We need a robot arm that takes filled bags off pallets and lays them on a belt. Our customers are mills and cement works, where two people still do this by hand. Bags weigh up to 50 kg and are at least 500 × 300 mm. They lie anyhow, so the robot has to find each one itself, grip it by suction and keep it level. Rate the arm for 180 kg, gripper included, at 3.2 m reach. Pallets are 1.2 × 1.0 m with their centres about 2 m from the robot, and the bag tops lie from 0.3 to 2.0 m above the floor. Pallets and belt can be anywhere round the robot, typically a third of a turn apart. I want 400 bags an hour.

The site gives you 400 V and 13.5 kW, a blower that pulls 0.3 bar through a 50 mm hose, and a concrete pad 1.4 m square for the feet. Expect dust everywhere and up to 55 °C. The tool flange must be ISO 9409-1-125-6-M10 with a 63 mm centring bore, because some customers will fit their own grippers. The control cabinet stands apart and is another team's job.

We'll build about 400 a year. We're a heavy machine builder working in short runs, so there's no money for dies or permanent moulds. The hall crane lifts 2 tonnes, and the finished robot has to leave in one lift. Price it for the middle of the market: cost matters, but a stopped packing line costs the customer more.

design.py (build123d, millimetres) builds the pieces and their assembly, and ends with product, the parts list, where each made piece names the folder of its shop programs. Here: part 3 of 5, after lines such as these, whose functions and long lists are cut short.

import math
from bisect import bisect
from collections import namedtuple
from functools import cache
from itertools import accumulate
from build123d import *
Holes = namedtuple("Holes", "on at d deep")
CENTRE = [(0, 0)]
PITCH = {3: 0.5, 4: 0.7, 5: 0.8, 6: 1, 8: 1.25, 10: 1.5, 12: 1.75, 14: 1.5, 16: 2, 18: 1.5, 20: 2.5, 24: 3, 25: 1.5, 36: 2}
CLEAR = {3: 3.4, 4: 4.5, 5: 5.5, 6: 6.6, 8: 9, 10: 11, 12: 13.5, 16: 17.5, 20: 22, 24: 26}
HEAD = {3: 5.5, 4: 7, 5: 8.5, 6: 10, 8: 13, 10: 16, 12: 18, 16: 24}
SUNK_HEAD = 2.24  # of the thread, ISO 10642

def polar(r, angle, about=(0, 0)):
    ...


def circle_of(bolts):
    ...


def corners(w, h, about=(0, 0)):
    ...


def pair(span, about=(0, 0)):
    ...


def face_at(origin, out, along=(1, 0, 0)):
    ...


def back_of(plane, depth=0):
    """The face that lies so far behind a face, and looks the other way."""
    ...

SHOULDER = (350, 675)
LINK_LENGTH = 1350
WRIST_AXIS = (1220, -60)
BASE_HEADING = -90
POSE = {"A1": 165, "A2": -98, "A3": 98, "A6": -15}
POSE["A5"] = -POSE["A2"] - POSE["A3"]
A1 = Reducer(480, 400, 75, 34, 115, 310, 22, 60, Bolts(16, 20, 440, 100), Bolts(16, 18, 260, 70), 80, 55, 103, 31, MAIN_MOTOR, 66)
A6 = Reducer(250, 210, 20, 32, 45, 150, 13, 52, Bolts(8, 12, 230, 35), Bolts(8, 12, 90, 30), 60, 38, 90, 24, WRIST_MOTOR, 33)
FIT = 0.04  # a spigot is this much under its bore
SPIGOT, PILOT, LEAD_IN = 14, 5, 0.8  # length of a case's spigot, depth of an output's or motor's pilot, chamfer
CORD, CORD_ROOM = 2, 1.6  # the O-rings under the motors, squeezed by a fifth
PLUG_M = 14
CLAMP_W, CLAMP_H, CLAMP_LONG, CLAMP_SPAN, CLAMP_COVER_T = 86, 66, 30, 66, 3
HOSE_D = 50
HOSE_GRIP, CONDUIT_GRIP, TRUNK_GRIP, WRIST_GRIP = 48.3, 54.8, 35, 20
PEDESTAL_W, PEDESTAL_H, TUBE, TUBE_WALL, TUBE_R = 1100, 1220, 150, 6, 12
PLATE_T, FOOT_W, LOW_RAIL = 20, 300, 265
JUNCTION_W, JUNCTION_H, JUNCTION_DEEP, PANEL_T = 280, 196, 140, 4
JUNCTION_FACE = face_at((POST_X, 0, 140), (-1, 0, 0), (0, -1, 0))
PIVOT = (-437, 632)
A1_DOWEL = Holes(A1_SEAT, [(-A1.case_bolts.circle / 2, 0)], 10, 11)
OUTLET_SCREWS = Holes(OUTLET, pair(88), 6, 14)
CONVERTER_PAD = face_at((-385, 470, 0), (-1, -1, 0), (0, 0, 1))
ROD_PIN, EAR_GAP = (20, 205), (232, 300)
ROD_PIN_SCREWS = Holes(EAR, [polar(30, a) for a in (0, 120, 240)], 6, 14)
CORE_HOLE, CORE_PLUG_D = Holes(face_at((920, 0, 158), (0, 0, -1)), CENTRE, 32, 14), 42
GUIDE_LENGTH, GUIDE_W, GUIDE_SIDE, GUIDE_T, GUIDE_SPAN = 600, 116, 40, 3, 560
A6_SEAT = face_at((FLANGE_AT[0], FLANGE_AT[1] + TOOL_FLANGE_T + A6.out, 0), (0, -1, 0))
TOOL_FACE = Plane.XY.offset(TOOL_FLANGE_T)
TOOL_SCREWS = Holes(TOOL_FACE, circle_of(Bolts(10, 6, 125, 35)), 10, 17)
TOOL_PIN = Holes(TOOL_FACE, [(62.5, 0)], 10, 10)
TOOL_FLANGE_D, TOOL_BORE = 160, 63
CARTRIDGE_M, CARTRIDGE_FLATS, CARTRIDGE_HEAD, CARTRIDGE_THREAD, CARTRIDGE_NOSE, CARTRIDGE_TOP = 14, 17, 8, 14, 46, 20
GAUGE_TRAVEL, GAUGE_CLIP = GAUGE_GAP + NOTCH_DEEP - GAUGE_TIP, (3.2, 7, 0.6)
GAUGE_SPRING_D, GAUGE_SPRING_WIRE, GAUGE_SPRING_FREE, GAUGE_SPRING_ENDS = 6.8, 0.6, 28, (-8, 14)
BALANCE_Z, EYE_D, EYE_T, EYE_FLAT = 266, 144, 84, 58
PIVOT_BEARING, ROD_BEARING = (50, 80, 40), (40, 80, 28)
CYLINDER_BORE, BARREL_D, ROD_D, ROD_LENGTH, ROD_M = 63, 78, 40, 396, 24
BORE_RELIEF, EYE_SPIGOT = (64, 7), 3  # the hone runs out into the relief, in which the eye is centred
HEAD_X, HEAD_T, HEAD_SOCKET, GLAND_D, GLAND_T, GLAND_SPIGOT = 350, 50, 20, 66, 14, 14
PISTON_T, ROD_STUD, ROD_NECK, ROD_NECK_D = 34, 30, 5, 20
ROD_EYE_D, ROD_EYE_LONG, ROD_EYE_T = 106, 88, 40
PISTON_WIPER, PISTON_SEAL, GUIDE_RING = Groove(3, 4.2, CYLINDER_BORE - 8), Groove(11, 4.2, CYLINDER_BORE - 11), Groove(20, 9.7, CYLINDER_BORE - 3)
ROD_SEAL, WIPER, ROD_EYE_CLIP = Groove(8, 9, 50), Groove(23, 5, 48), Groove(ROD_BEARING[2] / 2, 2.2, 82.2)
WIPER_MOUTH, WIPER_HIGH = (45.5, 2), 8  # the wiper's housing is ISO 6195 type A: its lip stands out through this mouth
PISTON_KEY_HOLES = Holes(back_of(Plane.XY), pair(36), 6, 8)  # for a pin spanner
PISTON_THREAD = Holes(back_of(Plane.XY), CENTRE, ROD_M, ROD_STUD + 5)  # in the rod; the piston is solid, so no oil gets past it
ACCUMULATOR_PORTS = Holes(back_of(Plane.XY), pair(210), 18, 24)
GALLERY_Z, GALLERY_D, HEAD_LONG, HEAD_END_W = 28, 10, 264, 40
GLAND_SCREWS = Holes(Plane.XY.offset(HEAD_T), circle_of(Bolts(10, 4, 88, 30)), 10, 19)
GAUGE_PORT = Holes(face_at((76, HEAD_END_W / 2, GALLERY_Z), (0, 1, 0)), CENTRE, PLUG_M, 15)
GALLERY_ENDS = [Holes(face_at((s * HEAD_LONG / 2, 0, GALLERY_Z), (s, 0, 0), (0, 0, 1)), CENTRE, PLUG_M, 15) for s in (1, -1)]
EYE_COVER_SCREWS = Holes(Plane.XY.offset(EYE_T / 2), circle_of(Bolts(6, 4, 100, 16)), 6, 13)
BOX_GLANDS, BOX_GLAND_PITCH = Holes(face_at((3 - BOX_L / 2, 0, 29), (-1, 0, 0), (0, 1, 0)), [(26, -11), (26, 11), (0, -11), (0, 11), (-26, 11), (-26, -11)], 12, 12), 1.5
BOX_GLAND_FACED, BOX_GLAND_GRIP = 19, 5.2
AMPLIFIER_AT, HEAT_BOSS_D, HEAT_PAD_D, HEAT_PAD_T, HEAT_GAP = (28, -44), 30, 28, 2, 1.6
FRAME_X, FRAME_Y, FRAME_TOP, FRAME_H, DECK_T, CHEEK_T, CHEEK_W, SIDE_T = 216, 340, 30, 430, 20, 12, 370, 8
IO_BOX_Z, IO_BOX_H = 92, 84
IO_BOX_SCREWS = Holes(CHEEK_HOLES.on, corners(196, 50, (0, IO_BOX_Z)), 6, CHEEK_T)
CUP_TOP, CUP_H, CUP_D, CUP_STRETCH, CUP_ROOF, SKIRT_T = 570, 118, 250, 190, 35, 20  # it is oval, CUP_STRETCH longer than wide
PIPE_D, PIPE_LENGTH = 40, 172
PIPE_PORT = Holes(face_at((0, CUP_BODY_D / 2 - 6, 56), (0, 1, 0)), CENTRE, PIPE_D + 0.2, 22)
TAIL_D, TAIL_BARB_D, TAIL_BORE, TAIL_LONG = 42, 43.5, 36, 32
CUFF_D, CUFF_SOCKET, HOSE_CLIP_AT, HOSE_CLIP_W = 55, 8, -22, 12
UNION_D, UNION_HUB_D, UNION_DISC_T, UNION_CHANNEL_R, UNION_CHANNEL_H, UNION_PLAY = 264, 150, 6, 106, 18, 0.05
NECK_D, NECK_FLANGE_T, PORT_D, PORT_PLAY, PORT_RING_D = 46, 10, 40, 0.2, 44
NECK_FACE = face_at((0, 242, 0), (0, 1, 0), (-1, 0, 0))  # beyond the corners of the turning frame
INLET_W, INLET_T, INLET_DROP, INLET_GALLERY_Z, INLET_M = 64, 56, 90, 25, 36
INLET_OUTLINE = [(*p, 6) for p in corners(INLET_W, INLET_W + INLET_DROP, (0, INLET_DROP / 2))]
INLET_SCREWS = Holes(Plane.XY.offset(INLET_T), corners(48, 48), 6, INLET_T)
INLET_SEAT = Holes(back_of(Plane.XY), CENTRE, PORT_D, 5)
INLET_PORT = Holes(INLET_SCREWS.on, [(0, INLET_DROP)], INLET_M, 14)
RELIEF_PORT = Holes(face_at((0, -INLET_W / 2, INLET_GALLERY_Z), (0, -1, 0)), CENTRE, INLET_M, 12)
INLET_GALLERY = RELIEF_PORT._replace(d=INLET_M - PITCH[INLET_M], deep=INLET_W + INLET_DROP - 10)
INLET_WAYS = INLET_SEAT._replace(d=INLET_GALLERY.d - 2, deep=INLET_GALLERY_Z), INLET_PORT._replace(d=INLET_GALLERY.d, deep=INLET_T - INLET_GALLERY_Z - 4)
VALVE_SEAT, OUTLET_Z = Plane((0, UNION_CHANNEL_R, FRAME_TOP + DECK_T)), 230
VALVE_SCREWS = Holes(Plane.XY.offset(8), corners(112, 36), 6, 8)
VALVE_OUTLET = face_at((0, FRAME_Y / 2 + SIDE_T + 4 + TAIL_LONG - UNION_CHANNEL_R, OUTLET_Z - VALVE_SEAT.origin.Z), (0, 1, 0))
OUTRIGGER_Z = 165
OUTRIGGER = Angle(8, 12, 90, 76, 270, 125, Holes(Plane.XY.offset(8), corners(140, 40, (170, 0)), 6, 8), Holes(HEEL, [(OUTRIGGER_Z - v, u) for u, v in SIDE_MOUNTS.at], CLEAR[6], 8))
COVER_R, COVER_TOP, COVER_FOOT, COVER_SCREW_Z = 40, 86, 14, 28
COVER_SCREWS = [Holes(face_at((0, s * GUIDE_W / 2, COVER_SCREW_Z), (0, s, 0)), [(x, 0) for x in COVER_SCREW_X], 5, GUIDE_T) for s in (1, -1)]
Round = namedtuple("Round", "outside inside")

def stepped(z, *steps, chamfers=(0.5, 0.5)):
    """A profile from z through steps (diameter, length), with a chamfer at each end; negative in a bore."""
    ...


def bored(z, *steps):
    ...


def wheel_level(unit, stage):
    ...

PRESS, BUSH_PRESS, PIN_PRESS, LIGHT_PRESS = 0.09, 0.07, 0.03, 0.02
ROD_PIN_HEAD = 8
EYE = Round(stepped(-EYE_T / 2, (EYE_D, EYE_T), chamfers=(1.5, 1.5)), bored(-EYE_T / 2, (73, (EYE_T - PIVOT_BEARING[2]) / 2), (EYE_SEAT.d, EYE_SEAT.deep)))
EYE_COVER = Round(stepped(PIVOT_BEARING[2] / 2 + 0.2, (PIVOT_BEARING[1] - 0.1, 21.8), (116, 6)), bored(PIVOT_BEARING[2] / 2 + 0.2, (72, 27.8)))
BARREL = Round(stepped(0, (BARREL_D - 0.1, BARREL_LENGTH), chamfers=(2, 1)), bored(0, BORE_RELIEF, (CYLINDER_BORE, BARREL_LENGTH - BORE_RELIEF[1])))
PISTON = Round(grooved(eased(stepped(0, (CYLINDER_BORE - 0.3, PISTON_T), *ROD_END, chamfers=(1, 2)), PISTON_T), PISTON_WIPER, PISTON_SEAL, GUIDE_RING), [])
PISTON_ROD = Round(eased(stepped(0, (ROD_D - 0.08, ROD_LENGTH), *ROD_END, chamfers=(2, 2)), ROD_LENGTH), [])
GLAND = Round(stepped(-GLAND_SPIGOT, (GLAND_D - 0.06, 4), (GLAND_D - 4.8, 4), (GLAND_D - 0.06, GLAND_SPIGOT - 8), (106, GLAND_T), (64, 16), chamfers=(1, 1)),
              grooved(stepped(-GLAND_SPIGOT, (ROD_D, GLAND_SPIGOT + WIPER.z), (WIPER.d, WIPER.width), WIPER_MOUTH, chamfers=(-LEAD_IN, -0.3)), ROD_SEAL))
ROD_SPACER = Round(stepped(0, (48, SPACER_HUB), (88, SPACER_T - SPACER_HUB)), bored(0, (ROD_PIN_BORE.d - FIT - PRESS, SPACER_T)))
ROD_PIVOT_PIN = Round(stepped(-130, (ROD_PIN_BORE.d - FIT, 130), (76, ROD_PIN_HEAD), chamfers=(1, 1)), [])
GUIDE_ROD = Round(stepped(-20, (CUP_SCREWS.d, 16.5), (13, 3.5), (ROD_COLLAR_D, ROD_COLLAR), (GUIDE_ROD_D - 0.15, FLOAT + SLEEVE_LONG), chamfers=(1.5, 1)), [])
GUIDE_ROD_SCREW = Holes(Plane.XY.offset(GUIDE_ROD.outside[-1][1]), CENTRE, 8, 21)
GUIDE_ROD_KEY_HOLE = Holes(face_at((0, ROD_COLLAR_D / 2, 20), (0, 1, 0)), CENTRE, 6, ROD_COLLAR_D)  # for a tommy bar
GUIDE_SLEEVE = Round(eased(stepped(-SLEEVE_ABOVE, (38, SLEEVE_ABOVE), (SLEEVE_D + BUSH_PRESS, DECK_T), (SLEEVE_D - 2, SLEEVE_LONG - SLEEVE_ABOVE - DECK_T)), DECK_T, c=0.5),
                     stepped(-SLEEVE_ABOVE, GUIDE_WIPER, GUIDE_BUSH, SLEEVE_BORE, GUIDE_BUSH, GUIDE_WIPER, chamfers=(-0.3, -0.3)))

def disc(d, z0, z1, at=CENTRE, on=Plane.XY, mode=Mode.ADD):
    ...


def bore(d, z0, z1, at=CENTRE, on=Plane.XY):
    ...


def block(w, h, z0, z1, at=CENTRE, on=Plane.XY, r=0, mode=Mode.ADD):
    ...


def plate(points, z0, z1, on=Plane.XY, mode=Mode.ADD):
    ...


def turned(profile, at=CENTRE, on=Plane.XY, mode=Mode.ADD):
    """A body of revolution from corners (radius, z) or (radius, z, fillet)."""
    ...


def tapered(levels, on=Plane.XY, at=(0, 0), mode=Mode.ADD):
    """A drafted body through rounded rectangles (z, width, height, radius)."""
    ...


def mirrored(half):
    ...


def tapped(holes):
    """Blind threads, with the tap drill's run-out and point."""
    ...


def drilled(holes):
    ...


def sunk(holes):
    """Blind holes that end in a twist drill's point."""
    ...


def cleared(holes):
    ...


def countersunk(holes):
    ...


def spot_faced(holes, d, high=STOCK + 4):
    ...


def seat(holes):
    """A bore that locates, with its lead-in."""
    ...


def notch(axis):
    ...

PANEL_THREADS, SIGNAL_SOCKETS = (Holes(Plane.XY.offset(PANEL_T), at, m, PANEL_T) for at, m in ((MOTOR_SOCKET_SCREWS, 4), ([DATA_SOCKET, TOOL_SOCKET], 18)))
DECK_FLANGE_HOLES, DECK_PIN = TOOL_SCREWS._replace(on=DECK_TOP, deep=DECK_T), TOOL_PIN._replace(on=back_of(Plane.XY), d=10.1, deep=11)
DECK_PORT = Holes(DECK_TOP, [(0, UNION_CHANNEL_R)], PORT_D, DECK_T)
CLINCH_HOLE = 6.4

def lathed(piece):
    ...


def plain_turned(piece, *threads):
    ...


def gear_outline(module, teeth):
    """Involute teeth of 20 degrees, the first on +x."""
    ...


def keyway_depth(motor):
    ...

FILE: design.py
def make_cylinder_eye():
    with BuildPart() as eye:
        lathed(EYE)
        block(EYE_D, EYE_D, 0, EYE_D, on=EYE_FACE, mode=Mode.SUBTRACT)
        disc(EYE_SPIGOT_D, 0, EYE_SPIGOT, on=EYE_FACE)
        tapped(EYE_COVER_SCREWS)
        sunk(EYE_VENT)
        spot_faced(BREATHER_PORT, BREATHER_SEAT_D, 14)
        tapped(BREATHER_PORT)
    return eye.part


EYE_FACE, EYE_SPIGOT_D = face_at((EYE_FLAT, 0, 0), (1, 0, 0), (0, 1, 0)), BORE_RELIEF[0] - 0.1
# The room behind the piston breathes and drains at its lowest point, through a filter
EYE_VENT = Holes(EYE_FACE.offset(EYE_SPIGOT), [(-28, 0)], 5, 21)
BREATHER_PORT, BREATHER_SEAT_D = Holes(face_at((42, -52, 0), (0, -1, 0)), CENTRE, 8, 23), 14


def make_eye_cover():
    with BuildPart() as cover:
        lathed(EYE_COVER)
        spot_faced(EYE_COVER_SCREWS, CLEAR[EYE_COVER_SCREWS.d])
    return cover.part


def make_cylinder_barrel():
    return plain_turned(BARREL)


def make_piston():
    with BuildPart() as piston:
        lathed(PISTON)
        sunk(PISTON_KEY_HOLES)
    return piston.part


def make_piston_rod():
    return plain_turned(PISTON_ROD, PISTON_THREAD)


def make_rod_spacer():
    return plain_turned(ROD_SPACER)


def make_cylinder_gland():
    with BuildPart() as gland:
        lathed(GLAND)
        bore(CLEAR[GLAND_SCREWS.d], 0, GLAND_T, GLAND_SCREWS.at)
    return gland.part


def make_rod_pin():
    with BuildPart() as pin:
        lathed(ROD_PIVOT_PIN)
        bore(CLEAR[ROD_PIN_SCREWS.d], 0, ROD_PIN_HEAD, ROD_PIN_SCREWS.at)
    return pin.part


def make_guide_rod():
    with BuildPart() as rod:
        lathed(GUIDE_ROD)
        tapped(GUIDE_ROD_SCREW)
        drilled(GUIDE_ROD_KEY_HOLE)
    return rod.part


def make_guide_sleeve():
    return plain_turned(GUIDE_SLEEVE)


# Milled pieces

def lever_outline(hub, width, length, tip):
    """A hub with an arm along x, whose end has corners of radius tip."""
    with BuildSketch(mode=Mode.PRIVATE) as shape:
        Circle(hub / 2)
        Rectangle(length, width, align=(Align.MIN, Align.CENTER))
        fillet([v for v in shape.vertices() if abs(abs(v.Y) - width / 2) < 0.01 and v.X < hub / 2], 12)
        fillet(shape.vertices().group_by(Axis.X)[-1], tip)
    return shape.sketch


ROD_EYE_OUTLINE = (ROD_EYE_D, 48, ROD_EYE_LONG, 2)
ROD_EYE_SEAT = Holes(Plane.XY.offset(ROD_EYE_T / 2), CENTRE, ROD_BEARING[1] - LIGHT_PRESS, (ROD_EYE_T + ROD_BEARING[2]) / 2)
ROD_EYE_BORE = ROD_EYE_SEAT._replace(d=73, deep=ROD_EYE_T)
ROD_EYE_THREAD = PISTON_THREAD._replace(on=face_at((ROD_EYE_LONG, 0, 0), (1, 0, 0), (0, 1, 0)))


def make_rod_eye():
    with BuildPart() as eye:
        extrude(lever_outline(*ROD_EYE_OUTLINE), ROD_EYE_T / 2, both=True)
        drilled(ROD_EYE_BORE)
        seat(ROD_EYE_SEAT)
        bore(ROD_EYE_CLIP.d, ROD_EYE_CLIP.z, ROD_EYE_CLIP.z + ROD_EYE_CLIP.width)
        tapped(ROD_EYE_THREAD)
    return eye.part


HEAD_QUARTER = [(HEAD_LONG / 2, HEAD_END_W / 2, 4), (62, HEAD_END_W / 2, 12), (38, 53, 24)]
HEAD_OUTLINE = [(i * x, j * y, r) for i, j in ((1, 1), (-1, 1), (-1, -1), (1, -1)) for x, y, r in HEAD_QUARTER[::i * j]]
HEAD_BORE, BARREL_SOCKET = Holes(Plane.XY.offset(HEAD_T), CENTRE, GLAND_D, HEAD_T), Holes(back_of(Plane.XY), CENTRE, BARREL_D, HEAD_SOCKET)


def make_cylinder_head():
    with BuildPart() as head:
        plate(HEAD_OUTLINE, 0, HEAD_T)
        seat(HEAD_BORE)
        seat(BARREL_SOCKET)
        for holes in (ACCUMULATOR_PORTS, GLAND_SCREWS, GAUGE_PORT, *GALLERY_ENDS):
            tapped(holes)
        bore(GALLERY_D, -HEAD_LONG, 0, on=GALLERY_ENDS[0].on)  # the oil's way from the rod side to both accumulators
    return head.part


def make_inlet_block():
    with BuildPart() as inlet:
        plate(INLET_OUTLINE, 0, INLET_T)
        seat(INLET_SEAT)
        for holes in (INLET_GALLERY, *INLET_WAYS, INLET_PORT, RELIEF_PORT):
            drilled(holes)
        cleared(INLET_SCREWS)
    return inlet.part


SPRING_D, SPRING_WIRE, SPRING_FREE = 39, 3.2, 175


def make_cup_spring():
    return ring(SPRING_D - 2 * SPRING_WIRE, SPRING_D, 0, CUP_TOP - FRAME_H)


def make_gauge_spring():
    return ring(GAUGE_SPRING_D - 2 * GAUGE_SPRING_WIRE, GAUGE_SPRING_D, 0, GAUGE_SPRING_ENDS[1] - GAUGE_SPRING_ENDS[0])


# Bought servo motors: z = 0 on the flange, the shaft along +z, the sockets toward +y

def ring(inner, outer, z0, z1):
    with BuildPart() as part:
        disc(outer, z0, z1)
        bore(inner, z0, z1)
    return part.part


def motor_zone(motor, name):
    """Bore, outside and both ends of a part inside a motor."""
    inner, outer, back, front = {"front bearing": (0, 0.4, 0.09, 0.03), "stator": (0.5, 0.8, 0.62, 0.14), "brake": (0, 0.7, 0.78, 0.66), "rear bearing": (0, 0.4, 0.86, 0.8), "resolver": (0, 0.36, 0.96, 0.88)}[name]
    return inner * motor.side or motor.shaft + 3.04, outer * motor.side, -back * motor.length, -front * motor.length


def motor_sockets(motor):
    """The mouths of the power and the resolver socket."""
    return [(s * 0.17 * motor.side, motor.side / 2 + 14, 30 - motor.length) for s in (1, -1)]


def motor_housing(motor):
    side, length, flange = motor.side, motor.length, motor.side // 10

    def eight_sided(w, z0, z1):
        a, b = w / 2, (motor.bolts.circle - HEAD[motor.bolts.m] - 4) / math.sqrt(2) - side / 2 + 0.2 * (w - side)
        plate([(x, y, 6) for x, y in ((a, b), (b, a), (-b, a), (-a, b), (-a, -b), (-b, -a), (b, -a), (a, -b))], z0, z1)
    with BuildPart() as housing:
        block(side, side, -flange, 0, r=side / 12)
        lathed(Round(stepped(-1, (motor.spigot - FIT, PILOT)), []))
        for w, back, front in ((side, 0.16, 0.05), (side - 6, 0.6, 0.16), (side, 0.78, 0.6), (side - 12, 0.97, 0.78)):  # end shield, stator, brake housing, cap
            eight_sided(w, -back * length, -front * length)
        turned([(0, -length), (0.34 * side, -length, 4), (0.37 * side, -0.97 * length), (0, -0.97 * length)])
        for mouth, d in zip(motor_sockets(motor), (motor.plug, 17)):
            disc(d, -28, 0, on=face_at(mouth, (0, 1, 0)))
            block(d + 4, d + 4, -28, -16, on=face_at(mouth, (0, 1, 0)), r=3)
        bore(CLEAR[motor.bolts.m], -flange, 0, circle_of(motor.bolts))
        bore(motor.shaft + 4, -0.97 * length, PILOT)
        for name in ("front bearing", "stator", "brake", "rear bearing", "resolver"):
            bore(*motor_zone(motor, name)[1:])
    return housing.part


def shaft_thread(motor):
    """The tapped centre hole, DIN 332 D."""
    return Holes(Plane.XY.offset(motor.shaft_length), CENTRE, motor.end_screw.m, 2 * motor.end_screw.m + 4)


def end_screw_grip(motor):
    return motor.end_screw.length - 1.5 * motor.end_screw.m


def motor_rotor(motor):
    gap, _, back, front = motor_zone(motor, "stator")
    with BuildPart() as rotor:
        disc(motor.shaft + 3, -0.96 * motor.length, 8)
        disc(gap - 2, back + 2, front - 2)
        disc(motor.shaft, 0, motor.shaft_length)
        block(2 * motor.key.proud, motor.key.width, 12, motor.shaft_length - 3, [(motor.shaft / 2, 0)])
        drilled(shaft_thread(motor))
    return rotor.part


# Bought cycloidal reducers. The teeth of their first stage are drawn as pitch cylinders, and the discs stand just clear of the pins

ECCENTRIC = 1
DISCS, MAIN_BEARINGS, LIP_SEAL = ((0.33, 0.46), (0.47, 0.6)), ((0.17, 0.32), (0.61, 0.76)), (0.8, 0.88)
# A centre gear runs between a bearing on the cable tube and one in the carrier, which bears its weight: bore, outside, width
GEAR_BEARINGS = {A1: ((80, 100, 10), (90, 115, 13)), A6: ((60, 78, 10), (70, 90, 10))}
DRAIN_M, DRAIN_LONG = 10, 8


def level(unit, *shares):
    return [share * (unit.tail + unit.out) - unit.tail for share in shares]


def cranks(unit, turn=0):
    return [polar((unit.sun + unit.hub / 2) / 2, turn + a) for a in (0, 120, 240)]


def drain(unit):
    """An upright reducer drains through its skirt, just over the lip seal."""
    return Holes(face_at((0, (unit.body - FIT) / 2 - 2.5, unit.flange + 8), (0, 1, 0)), CENTRE, DRAIN_M, DRAIN_LONG + 3)


def reducer_case(unit):
    inside, r, (back, front) = unit.hub / 2 + unit.race, (unit.body - FIT) / 2, level(unit, 0.15, 0.88)
    with BuildPart() as case:
        turned([(inside, back), (r - 8, back), (r - 8, -SPIGOT), (r - 1, -SPIGOT), (r, 1 - SPIGOT), (r, -9), (r - 2.4, -9), (r - 2.4, -5), (r, -5), (r, 0), (unit.d / 2, 0),
                (unit.d / 2, unit.flange), (r - 2, unit.flange), (r - 2, front), (inside, front)])
        disc(math.pi * inside / unit.pins, *level(unit, DISCS[0][0], DISCS[1][1]), [polar(inside, k * 360 / unit.pins + 1) for k in range(unit.pins)])
        bore(CLEAR[unit.case_bolts.m], 0, unit.flange, circle_of(unit.case_bolts))
        if unit.tube:
            spot_faced(drain(unit), 15)
            drilled(drain(unit))
            bore(0.3 * unit.race, inside - 1, r - 12, on=face_at((0, 0, *level(unit, 0.78)), (0, 1, 0)))
        if unit is A1:  # the zero notch, the hole that clocks it to the column, and scallops between the screws
            notch("A1")
            drilled(A1_DOWEL._replace(on=back_of(Plane.XY)))
            bore(40, unit.flange / 2, unit.flange, [polar(unit.d / 2 - 4, k * 360 / unit.case_bolts.count) for k in range(unit.case_bolts.count)])
    return case.part


def carrier_threads(unit):
    return Holes(Plane.XY.offset(unit.out), circle_of(unit.out_bolts), unit.out_bolts.m, 2 * unit.out_bolts.m)


def reducer_carrier(unit):
    with BuildPart() as carrier:
        disc(unit.hub - FIT, *level(unit, 0.12, 0.32))
        disc(0.15 * unit.hub, *level(unit, 0.32, 0.61), cranks(unit, 60))
        disc(unit.hub - FIT, *level(unit, 0.61, 1))
        bore(0.12 * unit.hub, *level(unit, 0.12, 0.68), cranks(unit))
        bore(unit.tube + 4 if unit.tube else 2 * unit.sun, *level(unit, 0.12, 1 if unit.tube else 0.32))
        if unit.tube:
            (_, outer, width), (back,) = GEAR_BEARINGS[unit][1], level(unit, 0.12)
            bore(outer, back, back + width)
            bore(outer - 5, back, back + width + 1)
            bore(unit.tube + 12, unit.out - 10, unit.out)
        drilled(carrier_threads(unit))
    return carrier.part


def reducer_disc(unit):
    inside, (z0, z1) = unit.hub / 2 + unit.race, level(unit, *DISCS[0])
    pin = math.pi * inside / unit.pins
    tip = inside - pin / 2 - ECCENTRIC - 0.3
    with BuildPart() as lobed:
        with BuildSketch(Plane.XY.offset(z0)):
            steps = 4 * (unit.pins - 1)
            wave = [polar(tip - pin / 4 * (0, 1, 2, 1)[(k + 1) % 4], k * 360 / steps) for k in range(steps + 1)]
            add(Face(Wire([Edge.make_three_point_arc(*wave[k:k + 3]) for k in range(0, steps, 2)])))
        extrude(amount=z1 - z0, dir=(0, 0, 1))
        bore(0.12 * unit.hub + 3 * ECCENTRIC, z0, z1, cranks(unit))
        bore(0.15 * unit.hub + 3 * ECCENTRIC, z0, z1, cranks(unit, 60))
        bore(unit.tube + 8 if unit.tube else 2 * unit.sun, z0, z1)
    return lobed.part


def reducer_crank(unit):
    with BuildPart() as crank:
        disc(unit.hub / 2 - unit.sun - 1, *level(unit, 0, 0.1))
        disc(0.12 * unit.hub, *level(unit, 0.1, 0.68))
        for shares, side in zip(DISCS, (1, -1)):
            disc(0.12 * unit.hub + 3 * ECCENTRIC, *level(unit, *shares), [(side * ECCENTRIC, 0)])
    return crank.part


def bearing(inner, outer, z0, z1):
    a, b, wall = inner / 2, outer / 2, (outer - inner) / 7
    with BuildPart() as part:
        turned([(a, z0), (a + wall, z0), (a + wall, z0 + 1), (b - wall, z0 + 1), (b - wall, z0), (b, z0), (b, z1), (b - wall, z1), (b - wall, z1 - 1), (a + wall, z1 - 1), (a + wall, z1), (a, z1)])
    return part.part


def roller_bearing(inner, outer, width, play=0):
    return bearing(inner + play, outer, -width / 2, width / 2)


def lip_seal(inner, outer, z0, z1):
    a, b = inner / 2, outer / 2
    with BuildPart() as seal:
        turned([(a, z0), (a + 1.5, z0), (a + 2, z1 - 2), (b - 1.5, z1 - 2), (b - 1.5, z0), (b, z0), (b, z1), (a + 0.5, z1), (a, z0 + 2)])
    return seal.part


def input_gear(unit):
    motor, start = unit.motor, 8 - unit.stack
    with BuildPart() as gear:
        disc(motor.shaft + 16, start, max(start + motor.shaft_length - 5, -unit.tail - 16))
        disc(2 * unit.sun, start, *level(unit, 0.11))
        bore(motor.shaft + 0.02, start, start + motor.shaft_length - 7.5)
        bore(CLEAR[motor.end_screw.m], start, 0)
        bore(HEAD[motor.end_screw.m] + 1, motor.shaft_length - unit.stack + end_screw_grip(motor), 0)
        block(keyway_depth(motor), motor.key.width, start, start + motor.shaft_length - 9, [(keyway_depth(motor) / 2, 0)], mode=Mode.SUBTRACT)
    return gear.part


def centre_gear(unit, stage):
    z, (carrier,), (upper, lower) = wheel_level(unit, stage), level(unit, 0.12), GEAR_BEARINGS[unit]
    with BuildPart() as gear:
        extrude(Pos(0, 0, z) * gear_outline(stage.module, stage.wheel), stage.width, dir=(0, 0, 1))
        disc(2 * unit.sun, z + stage.width, carrier - 1)
        disc(lower[0] + 5, carrier - 1, carrier)
        disc(lower[0], carrier, carrier + lower[2] - 1)
        bore(unit.tube + 2, z, carrier + lower[2])
        bore(upper[1], z, z + upper[2])
        bore(upper[1] - 5, z, z + upper[2] + 0.5)
    return gear.part


# Other bought parts

def cap_screw(m, length):
    with BuildPart() as screw:
        turned([(0, -length), (m / 2 - 0.5, -length), (m / 2, 0.5 - length), (m / 2, 0), (HEAD[m] / 2, 0), (HEAD[m] / 2, 0.9 * m), (HEAD[m] / 2 - 0.1 * m, m), (0, m)])
        hexagon(0.8 * m, 0.45 * m, m, Mode.SUBTRACT)
    return screw.part


def hexagon(flats, z0, z1, mode=Mode.ADD):
    plate([polar(flats / math.sqrt(3), 60 * k) for k in range(6)], z0, z1, mode=mode)


def countersunk_screw(m, length):
    with BuildPart() as screw:
        turned([(0, -length), (0.4 * m, -length), (m / 2, 0.1 * m - length), (m / 2, (1 - SUNK_HEAD) * m / 2), (SUNK_HEAD * m / 2, 0), (0, 0)])
        hexagon(2 * m / 3, -0.4 * m, 0, Mode.SUBTRACT)
    return screw.part


def end_washer(m, d, t):
    with BuildPart() as washer:
        disc(d, 0, t)
        countersunk(Holes(Plane.XY.offset(t), CENTRE, m, t))
    return washer.part


def clinch_nut():
    with BuildPart() as nut:
        disc(8.7, 0, 2)
        disc(CLINCH_HOLE, -0.9, 0)
        bore(COVER_SCREWS[0].d, -0.9, 2)
    return nut.part


def hexagon_bolt(m, length, flats, head):
    with BuildPart() as bolt:
        disc(m, -length, 0)
        hexagon(flats, 0, head)
    return bolt.part


def hexagon_nut(m, flats, high):
    with BuildPart() as nut:
        hexagon(flats, 0, high)
        bore(m, 0, high)
    return nut.part


def dowel(d, length):
    return plain_turned(Round(stepped(0, (d, length), chamfers=(d / 10, d / 10)), []))


def diamond_pin(d, shank, head):
    """Its head touches on two narrow lands only, so it clocks a part that a spigot centres."""
    with BuildPart() as pin:
        lathed(Round(stepped(0, (d + 0.01, shank), (d - 0.02, head), chamfers=(1, 1)), []))
        for s in (1, -1):
            plate([(s * x, s * y) for x, y in mirrored([(0.35 * d, 0.05 * d), (0.1 * d, 0.6 * d), (d, 0.6 * d)])], shank, shank + head, mode=Mode.SUBTRACT)
    return pin.part


def o_ring(inner, cord):
    with BuildPart() as seal:
        Torus((inner + cord) / 2, cord / 2)
    return seal.part


PLUG_LONG = 12


def screw_plug(m=PLUG_M, length=PLUG_LONG, head=19):
    with BuildPart() as plug:
        disc(m, -length, 0)
        disc(head, 0, 4)
        hexagon(6, -2, 4, Mode.SUBTRACT)
    return plug.part


def port_fitting(d, high):
    with BuildPart() as fitting:
        disc(PLUG_M, -PLUG_LONG, 0)
        hexagon(19, 0, 9)
        turned([(0, 9), (d / 2, 9), (d / 2, high, 2), (0, high)])
    return fitting.part


def guide_ring():
    with BuildPart() as band:
        add(ring(GUIDE_RING.d, CYLINDER_BORE - 0.08, 0.1, GUIDE_RING.width - 0.1))
        block(10, 2, 0, GUIDE_RING.width, [(CYLINDER_BORE / 2, 0)], mode=Mode.SUBTRACT)
    return band.part


def stop_buffer(b):
    """A block bonded to a steel plate, on which the heads of its screws bear."""
    with BuildPart() as buffer:
        block(b.wide, b.long, 0, b.plate, r=4)
        tapered([(b.plate, b.wide - 1, b.long - 1, 4), (b.high, b.wide - 3, b.long - 3, 4)])
        holes = Holes(Plane.XY.offset(b.plate), [(0, b.span / 2), (0, -b.span / 2)], b.m, b.plate)
        cleared(holes)
        spot_faced(holes, HEAD[b.m] + 1, b.high)
    return buffer.part


def rod_wiper():
    """Its heel sits in the groove, and its lip scrapes the rod outside the gland."""
    heel, neck, r = WIPER.d / 2 + 0.2, WIPER_MOUTH[0] / 2 - 0.25, ROD_D / 2
    with BuildPart() as wiper:
        turned([(r + 0.8, 0), (heel, 0), (heel, WIPER.width - 0.2), (neck, WIPER.width - 0.2), (r + 0.5, WIPER_HIGH), (r - 0.5, WIPER_HIGH), (r + 0.8, WIPER.width - 1)])
    return wiper.part


def gauge_clip():
    inner, outer, t = GAUGE_CLIP
    with BuildPart() as clip:
        add(ring(inner, outer, 0, t))
        block(outer, 0.85 * inner, 0, t, [(outer / 2, 0)], mode=Mode.SUBTRACT)
    return clip.part


CAP_THREAD = Holes(back_of(Plane.XY, 8), CENTRE, CARTRIDGE_M, 8)


def cartridge_cap():
    with BuildPart() as cap:
        turned([(0, -CAP_THREAD.deep), (9, -CAP_THREAD.deep), (9, 3, 1.5), (0, 3)])
        drilled(CAP_THREAD)
    return cap.part


def core_plug():
    with BuildPart() as plug:
        turned([(0, -8), (CORE_HOLE.d / 2 - 0.5, -8), (CORE_HOLE.d / 2 + 0.04, -7), (CORE_HOLE.d / 2 + 0.04, 0), (CORE_PLUG_D / 2, 0), (CORE_PLUG_D / 2, 3, 2), (0, 3)])
        bore(CORE_HOLE.d - 3, -8, 0)
    return plug.part


def cover_strap():
    with BuildPart() as strap:
        for t, mode in ((1.5, Mode.ADD), (0, Mode.SUBTRACT)):
            y, top = GUIDE_W / 2 + GUIDE_T + t, COVER_TOP + GUIDE_T + t
            plate([(y, -t, 8 + t), (y, top, COVER_R + GUIDE_T + t), (-y, top, COVER_R + GUIDE_T + t), (-y, -t, 8 + t)], -8, 8, Plane.YZ, mode)
    return strap.part


CLIP_D, CLIP_EYE = 8, (15, 0, 7)


def cable_clip():
    """Its screw is at the origin, and the cable runs along y."""
    with BuildPart() as clip:
        block(22, 15, 0, 2, [(4, 0)], r=3)
        disc(2 * CLIP_EYE[2] - 0.2, -7.5, 7.5, on=face_at(CLIP_EYE, (0, 1, 0)))
        bore(CLIP_D, -8, 8, on=face_at(CLIP_EYE, (0, 1, 0)))
        bore(CLEAR[6], 0, 2)
    return clip.part


def circlip():
    with BuildPart() as clip:
        add(ring(ROD_EYE_CLIP.d - 5.6, ROD_EYE_CLIP.d, 0, 2))
        block(20, 16, 0, 2, [(ROD_BEARING[1] / 2, 0)], mode=Mode.SUBTRACT)
    return clip.part


def breather():
    with BuildPart() as vent:
        disc(BREATHER_PORT.d, -7, 0)
        turned([(0, 0), (6, 0), (6, 22, 2), (0, 22)])
        hexagon(13, 12, 17)
        bore(EYE_VENT.d, -7, 20)
    return vent.part


def clamp_cover():
    with BuildPart() as cover:
        block(CLAMP_W, CLAMP_LONG, 0, CLAMP_COVER_T, r=8)
        bore(CLEAR[6], 0, CLAMP_COVER_T, pair(CLAMP_SPAN))
    return cover.part


def clamp_half(d):
    """The bore lies along y, in the face z = 0."""
    with BuildPart() as half:
        block(CLAMP_W, CLAMP_LONG, 0, CLAMP_H / 2, r=8)
        bore(d, -CLAMP_LONG, CLAMP_LONG, on=Plane.XZ)
        bore(CLEAR[6], 0, CLAMP_H, pair(CLAMP_SPAN))
    return half.part


def conduit_flange():
    with BuildPart() as flange:
        plate([(-78, 0, 12), (0, -44, 34), (78, 0, 12), (0, 44, 34)], 0, 8)
        disc(66, 8, 26)
        bore(CONDUIT_GRIP, 0, 26)
        bore(CLEAR[6], 0, 8, OUTLET_SCREWS.at)
    return flange.part


def cable_gland():
    with BuildPart() as gland:
        disc(BOX_GLANDS.d, -7, 0)
        hexagon(14, 0, 5)
        turned([(0, 5), (6.5, 5), (6.5, 20, 3), (0, 20)])
        hexagon(14, 9, 16)  # the dome nut draws the seal shut on the cable
        bore(BOX_GLAND_GRIP, -7, 20)
    return gland.part


def thermal_pad():
    with BuildPart() as pad:
        disc(HEAT_PAD_D, 0, HEAT_PAD_T)
    return pad.part


def motor_socket():
    with BuildPart() as socket:
        block(140, 43, 0, 4, r=4)
        block(118, 43, 4, 29, r=4)
        block(108, 34, -16, 0, r=3)
        block(108, 34, 14, 29, r=2, mode=Mode.SUBTRACT)
        disc(3, 14, 24, [(12 * i - 42, 7 * j - 10.5) for i in range(8) for j in range(4)])
        bore(CLEAR[4], 0, 4, corners(130, 32))
    return socket.part


def round_socket():
    """It comes on the cable set, and goes into the panel from behind."""
    with BuildPart() as socket:
        disc(SIGNAL_SOCKETS.d, -14, 20)
        hexagon(24, -PANEL_T - 5, -PANEL_T)
        bore(13, 9, 20)
    return socket.part


def accumulator():
    with BuildPart() as shell:
        turned([(0, 28), (61, 28, 56), (61, 192, 56), (0, 192)])
        turned([(0, 106), (62.5, 106, 1), (62.5, 114, 1), (0, 114)])  # girth weld
        disc(ACCUMULATOR_PORTS.d, -14, 0)
        hexagon(36, 0, 18)
        disc(40, 18, 40)
        hexagon(24, 186, 204)  # gas plug
        bore(9, -14, 20)
    return shell.part


def pressure_gauge():
    with BuildPart() as gauge:
        disc(PLUG_M, -PLUG_LONG, 0)
        hexagon(17, 0, 14)
        turned([(0, 14), (25, 14, 3), (25, 38), (22, 38), (22, 36), (0, 36)])
    return gauge.part


IO_SOCKETS = [(u, IO_BOX_Z + IO_BOX_H / 2 + 10, 36) for u in (-72, -36, 0, 36, 72)]


def terminal_box():
    with BuildPart() as box:
        block(214, 76, 0, 6, [(0, IO_BOX_Z)], r=6)
        block(180, IO_BOX_H, 0, 52, [(0, IO_BOX_Z)], r=8)
        tapered([(52, 182, IO_BOX_H + 2, 9), (62, 182, IO_BOX_H + 2, 9), (66, 174, IO_BOX_H - 6, 6)], at=(0, IO_BOX_Z))
        for mouth in IO_SOCKETS:
            disc(14, -12, 0, on=face_at(mouth, (0, 1, 0)))
        bore(CLEAR[6], 0, 6, IO_BOX_SCREWS.at)
    return box.part


VALVE_SOCKET = (0, -58, 207)


def hose_tail(mouth, deep):
    """Two barbs lie ahead of the clip, and a collar stops the cuff. The cross in its mouth keeps scraps of bag out."""
    r, barb = TAIL_D / 2, TAIL_BARB_D / 2
    turned([(0, 0), (r - 0.5, 0), (barb, -7), (r, -7), (barb, -14), (r, -14), (r, -TAIL_LONG), (r + 3, -TAIL_LONG), (r + 3, -deep - 10), (0, -deep - 10)], on=mouth)
    bore(TAIL_BORE, -deep, 0, on=mouth)
    for size in ((TAIL_BORE + 2, 2), (2, TAIL_BORE + 2)):
        block(*size, -4, 0, on=mouth)


def hose_cuff():
    """z = 0 at the tail's mouth, where the hose begins."""
    with BuildPart() as cuff:
        lathed(Round(stepped(-TAIL_LONG, (HOSE_D, TAIL_LONG - 4), (CUFF_D, CUFF_SOCKET + 4), chamfers=(1, 1)), bored(-TAIL_LONG, (TAIL_D - 0.4, TAIL_LONG), (HOSE_D, CUFF_SOCKET))))
    return cuff.part


def hose_clip():
    """Drawn tight, a little into the cuff; its screw lies along y."""
    r = HOSE_D / 2 - 0.3
    worm = face_at((r + 6, 0, 0), (0, -1, 0))
    with BuildPart() as clip:
        disc(2 * r + 1.6, -HOSE_CLIP_W / 2, HOSE_CLIP_W / 2)
        block(12, HOSE_CLIP_W + 2, -10, 10, on=worm, r=3)
        plate([polar(4, 60 * k) for k in range(6)], 10, 18, worm)
        bore(2 * r, -HOSE_CLIP_W, HOSE_CLIP_W)
    return clip.part


def port_groove(on):
    """The groove round a port, in which its O-ring lies."""
    with Locations(on):
        add(ring(PORT_RING_D, PORT_RING_D + 2.6 * CORD, -CORD_ROOM, 0), mode=Mode.SUBTRACT)


def port_spigot(on):
    turned([(0, 0), *stepped(0, (PORT_D - PORT_PLAY, 4), chamfers=(0, LEAD_IN))[1:], (0, 4)], on=on)
    port_groove(on)


def vacuum_valve():
    middle = VALVE_OUTLET.origin.Z
    with BuildPart() as valve:
        block(128, 56, 0, VALVE_SCREWS.deep, r=8)
        disc(NECK_D, 0, middle)
        port_spigot(back_of(Plane.XY))
        block(68, 76, middle - 52, middle + 36, [(0, 8)], r=10)
        disc(50, 0, 78, on=face_at((0, 0, middle - 10), (0, -1, 0)))  # solenoid
        disc(14, -16, 0, on=Plane(VALVE_SOCKET))
        turned([(0, middle), (30, middle), (30, middle + 116, 16), (0, middle + 116)], [(0, 8)])  # dust filter
        hose_tail(VALVE_OUTLET, VALVE_OUTLET.origin.Y - 6)
        bore(TAIL_BORE - 2, -4, middle + 22)
        cleared(VALVE_SCREWS)
    return valve.part


UNION_PINS = DECK_PIN, TOOL_PIN._replace(on=Plane.XY.offset(FRAME_TOP))


def union_rotor():
    """Both faces are ISO 9409-1-125-6-M10; the gripper's screws and cable pass through."""
    with BuildPart() as rotor:
        lathed(Round(stepped(-8, (TOOL_BORE - 0.1, 8), (UNION_HUB_D - 2 * UNION_PLAY, FRAME_TOP - UNION_DISC_T), (UNION_D, UNION_DISC_T), chamfers=(1, 1)),
                     bored(-8, (A6.tube - 8, FRAME_TOP), (TOOL_BORE, 8))))
        bore(TAIL_BORE, 0, FRAME_TOP, DECK_PORT.at)
        port_groove(Plane((0, UNION_CHANNEL_R, FRAME_TOP)))
        bore(CLEAR[TOOL_SCREWS.d], 0, FRAME_TOP, TOOL_SCREWS.at)
        for holes in UNION_PINS:
            drilled(holes)
    return rotor.part


NECK_THREADS = INLET_SCREWS._replace(on=NECK_FACE, deep=NECK_FLANGE_T)


def union_housing():
    """Its bearing and the seals on both sides of the channel are left out"""
    rim, neck = FRAME_TOP - UNION_DISC_T - UNION_PLAY, NECK_FACE.origin.Y - UNION_CHANNEL_R
    with BuildPart() as housing:
        lathed(Round(stepped(0.5, (UNION_D, rim - 0.5), chamfers=(3, 0.5)), bored(0.5, (UNION_HUB_D, rim - 0.5))))
        disc(NECK_D, -neck - 22, 0, on=NECK_FACE)
        block(INLET_W, INLET_W, -NECK_FLANGE_T, 0, on=NECK_FACE, r=6)
        port_spigot(NECK_FACE)
        add(ring(2 * UNION_CHANNEL_R - TAIL_BORE, 2 * UNION_CHANNEL_R + TAIL_BORE, rim - UNION_CHANNEL_H, rim), mode=Mode.SUBTRACT)
        bore(TAIL_BORE - 2, -neck - 16, 4, on=NECK_FACE)
        drilled(NECK_THREADS)
    return housing.part


INLET_MOUTH, INLET_STUB = Plane.XY.offset(12 + TAIL_LONG), 10


def inlet_tail():
    with BuildPart() as tail:
        hexagon(50, 0, 8)
        disc(INLET_M, -INLET_STUB, 0)
        hose_tail(INLET_MOUTH, TAIL_LONG)
        bore(INLET_M - 6, -INLET_STUB, 12)
    return tail.part


def relief_valve():
    with BuildPart() as valve:
        disc(INLET_M, -INLET_STUB, 0)
        hexagon(41, 0, 10)
        turned([(0, 10), (20, 10), (20, 36, 5), (0, 36)])
    return valve.part


ELBOW_MOUTH = face_at((0, *polar(32 + TAIL_LONG, 45, (0, 22))), (0, 1, 1))


def hose_elbow():
    with BuildPart() as elbow:
        turned([(0, -24), (26, -24), (26, 48, 22), (0, 48)])
        hose_tail(ELBOW_MOUTH, 62)
        bore(PIPE_D + 0.1, -24, 0)
        bore(38, 0, 30)
    return elbow.part


SWITCH_TOP = 62


def vacuum_switch():
    with BuildPart() as switch:
        disc(PLUG_M, -PLUG_LONG, SWITCH_TOP)
        hexagon(22, 0, 10)
        disc(27, 10, 50)
    return switch.part


CAMERA_SOCKET, CAMERA_DATA_SOCKET = (110, 52, -45), (70, 52, -45)

def camera():
    with BuildPart() as unit:
        block(84, 92, 30, 400, [(0, -46)], Plane.YZ, r=12)
        bore(36, -92, -88, [(x, 0) for x in (70, 215, 360)])  # two lenses and the projector
        for mouth in (CAMERA_SOCKET, CAMERA_DATA_SOCKET):
            disc(14, -12, 0, on=face_at(mouth, (0, 1, 0)))
        bore(6, -14, 0, OUTRIGGER.holes.at)
    return unit.part


# Where everything stands, in the order of assembly

FOOT = Pos(0, 0, PEDESTAL_H) * Rot(0, 0, BASE_HEADING)
PEDESTAL_TOP = FOOT * Pos(0, 0, -PLATE_T)
COLUMN = FOOT * Rot(0, 0, POSE["A1"]) * Rot(90, 0, 0)
LINK = COLUMN * Pos(*SHOULDER) * Rot(0, 0, -POSE["A2"])
ARM = LINK * Pos(LINK_LENGTH, 0) * Rot(0, 0, -POSE["A3"])
WRIST = ARM * Pos(*WRIST_AXIS) * Rot(0, 0, -POSE["A5"])
FLANGE = WRIST * A6_SEAT.offset(A6.out).location * Rot(0, 0, POSE["A6"])
TOOL = FLANGE * TOOL_FACE.location
UNION = TOOL * Rot(0, 0, -POSE["A6"])
INLET = UNION * NECK_FACE.location
DECK = TOOL * Pos(0, 0, FRAME_TOP)
VALVE = TOOL * VALVE_SEAT.location
CUP = TOOL * Pos(0, 0, CUP_TOP)
CHEEKS = [TOOL * face_at((s * FRAME_X / 2, 0, 0), (s, 0, 0), (0, s, 0)).location for s in (1, -1)]
SIDES = [TOOL * face_at((0, s * FRAME_Y / 2, 0), (0, s, 0), (-s, 0, 0)).location for s in (1, -1)]
CAMERA = TOOL * face_at((0, -FRAME_Y / 2 - SIDE_T, OUTRIGGER_Z), (0, 0, -1), (0, -1, 0)).location
PIPE = CUP * PIPE_PORT.on.offset(-16).location
ELBOW = PIPE * Pos(0, 0, PIPE_LENGTH)
PANEL = FOOT * JUNCTION_FACE.offset(JUNCTION_DEEP).location
CONVERTER = COLUMN * CONVERTER_PAD.location
ORANGE, BLACK_PAINT, GREY, ALUMINIUM = "#f2641e paint", "#17181a paint", "#5d6b75 paint", "#e2e5e8 aluminium"
S235, S355, C45, ALLOY = "mild steel S235", "structural steel S355", "steel C45", "alloy steel 42CrMo4"
AL5052, AL6061, A356, IRON = "aluminium 5052-H32", "aluminium 6061-T6", "aluminium A356", "ductile iron"
FREE_CUTTING, STAINLESS, WEAR_STEEL, ACETAL = "free-cutting steel 11SMnPb30", "stainless steel 304", "wear steel 450 HB", "acetal (POM)"


def balance_line(a2):
    """Length and slope of the counterbalance from pivot to rod pin."""
    x, y = polar(math.hypot(*ROD_PIN), math.degrees(math.atan2(ROD_PIN[1], ROD_PIN[0])) - a2, SHOULDER)
    return math.dist((x, y), PIVOT), math.degrees(math.atan2(y - PIVOT[1], x - PIVOT[0]))


BALANCE_LENGTH, BALANCE_SLOPE = balance_line(POSE["A2"])
CYLINDER = COLUMN * Pos(*PIVOT, BALANCE_Z) * Rot(0, 0, BALANCE_SLOPE)
PISTON_AT = BALANCE_LENGTH - ROD_EYE_LONG - ROD_LENGTH - PISTON_T


def point(frame, *p):
    return list((frame * Pos(*p)).position) if p else list(frame.position)


def way(frame, *v):
    return list(((frame * Pos(*(v or (0, 0, 1)))).position - frame.position).normalized())


def shift(frame, *v):
    return list((frame * Pos(*v)).position - frame.position)


def places(frame, holes, lift=0):
    return [frame * holes.on.location * Pos(x, y, lift) for x, y in holes.at]


def female(holes):
    return [{"male": False, "d": holes.d, "pitch": PITCH[holes.d], "from": point(p), "to": point(p, 0, 0, -holes.deep)} for p in places(Location(), holes)]


def male(d, z0, z1, pitch=None):
    return [{"male": True, "d": d, "pitch": pitch or PITCH[d], "from": [0, 0, z0], "to": [0, 0, z1]}]
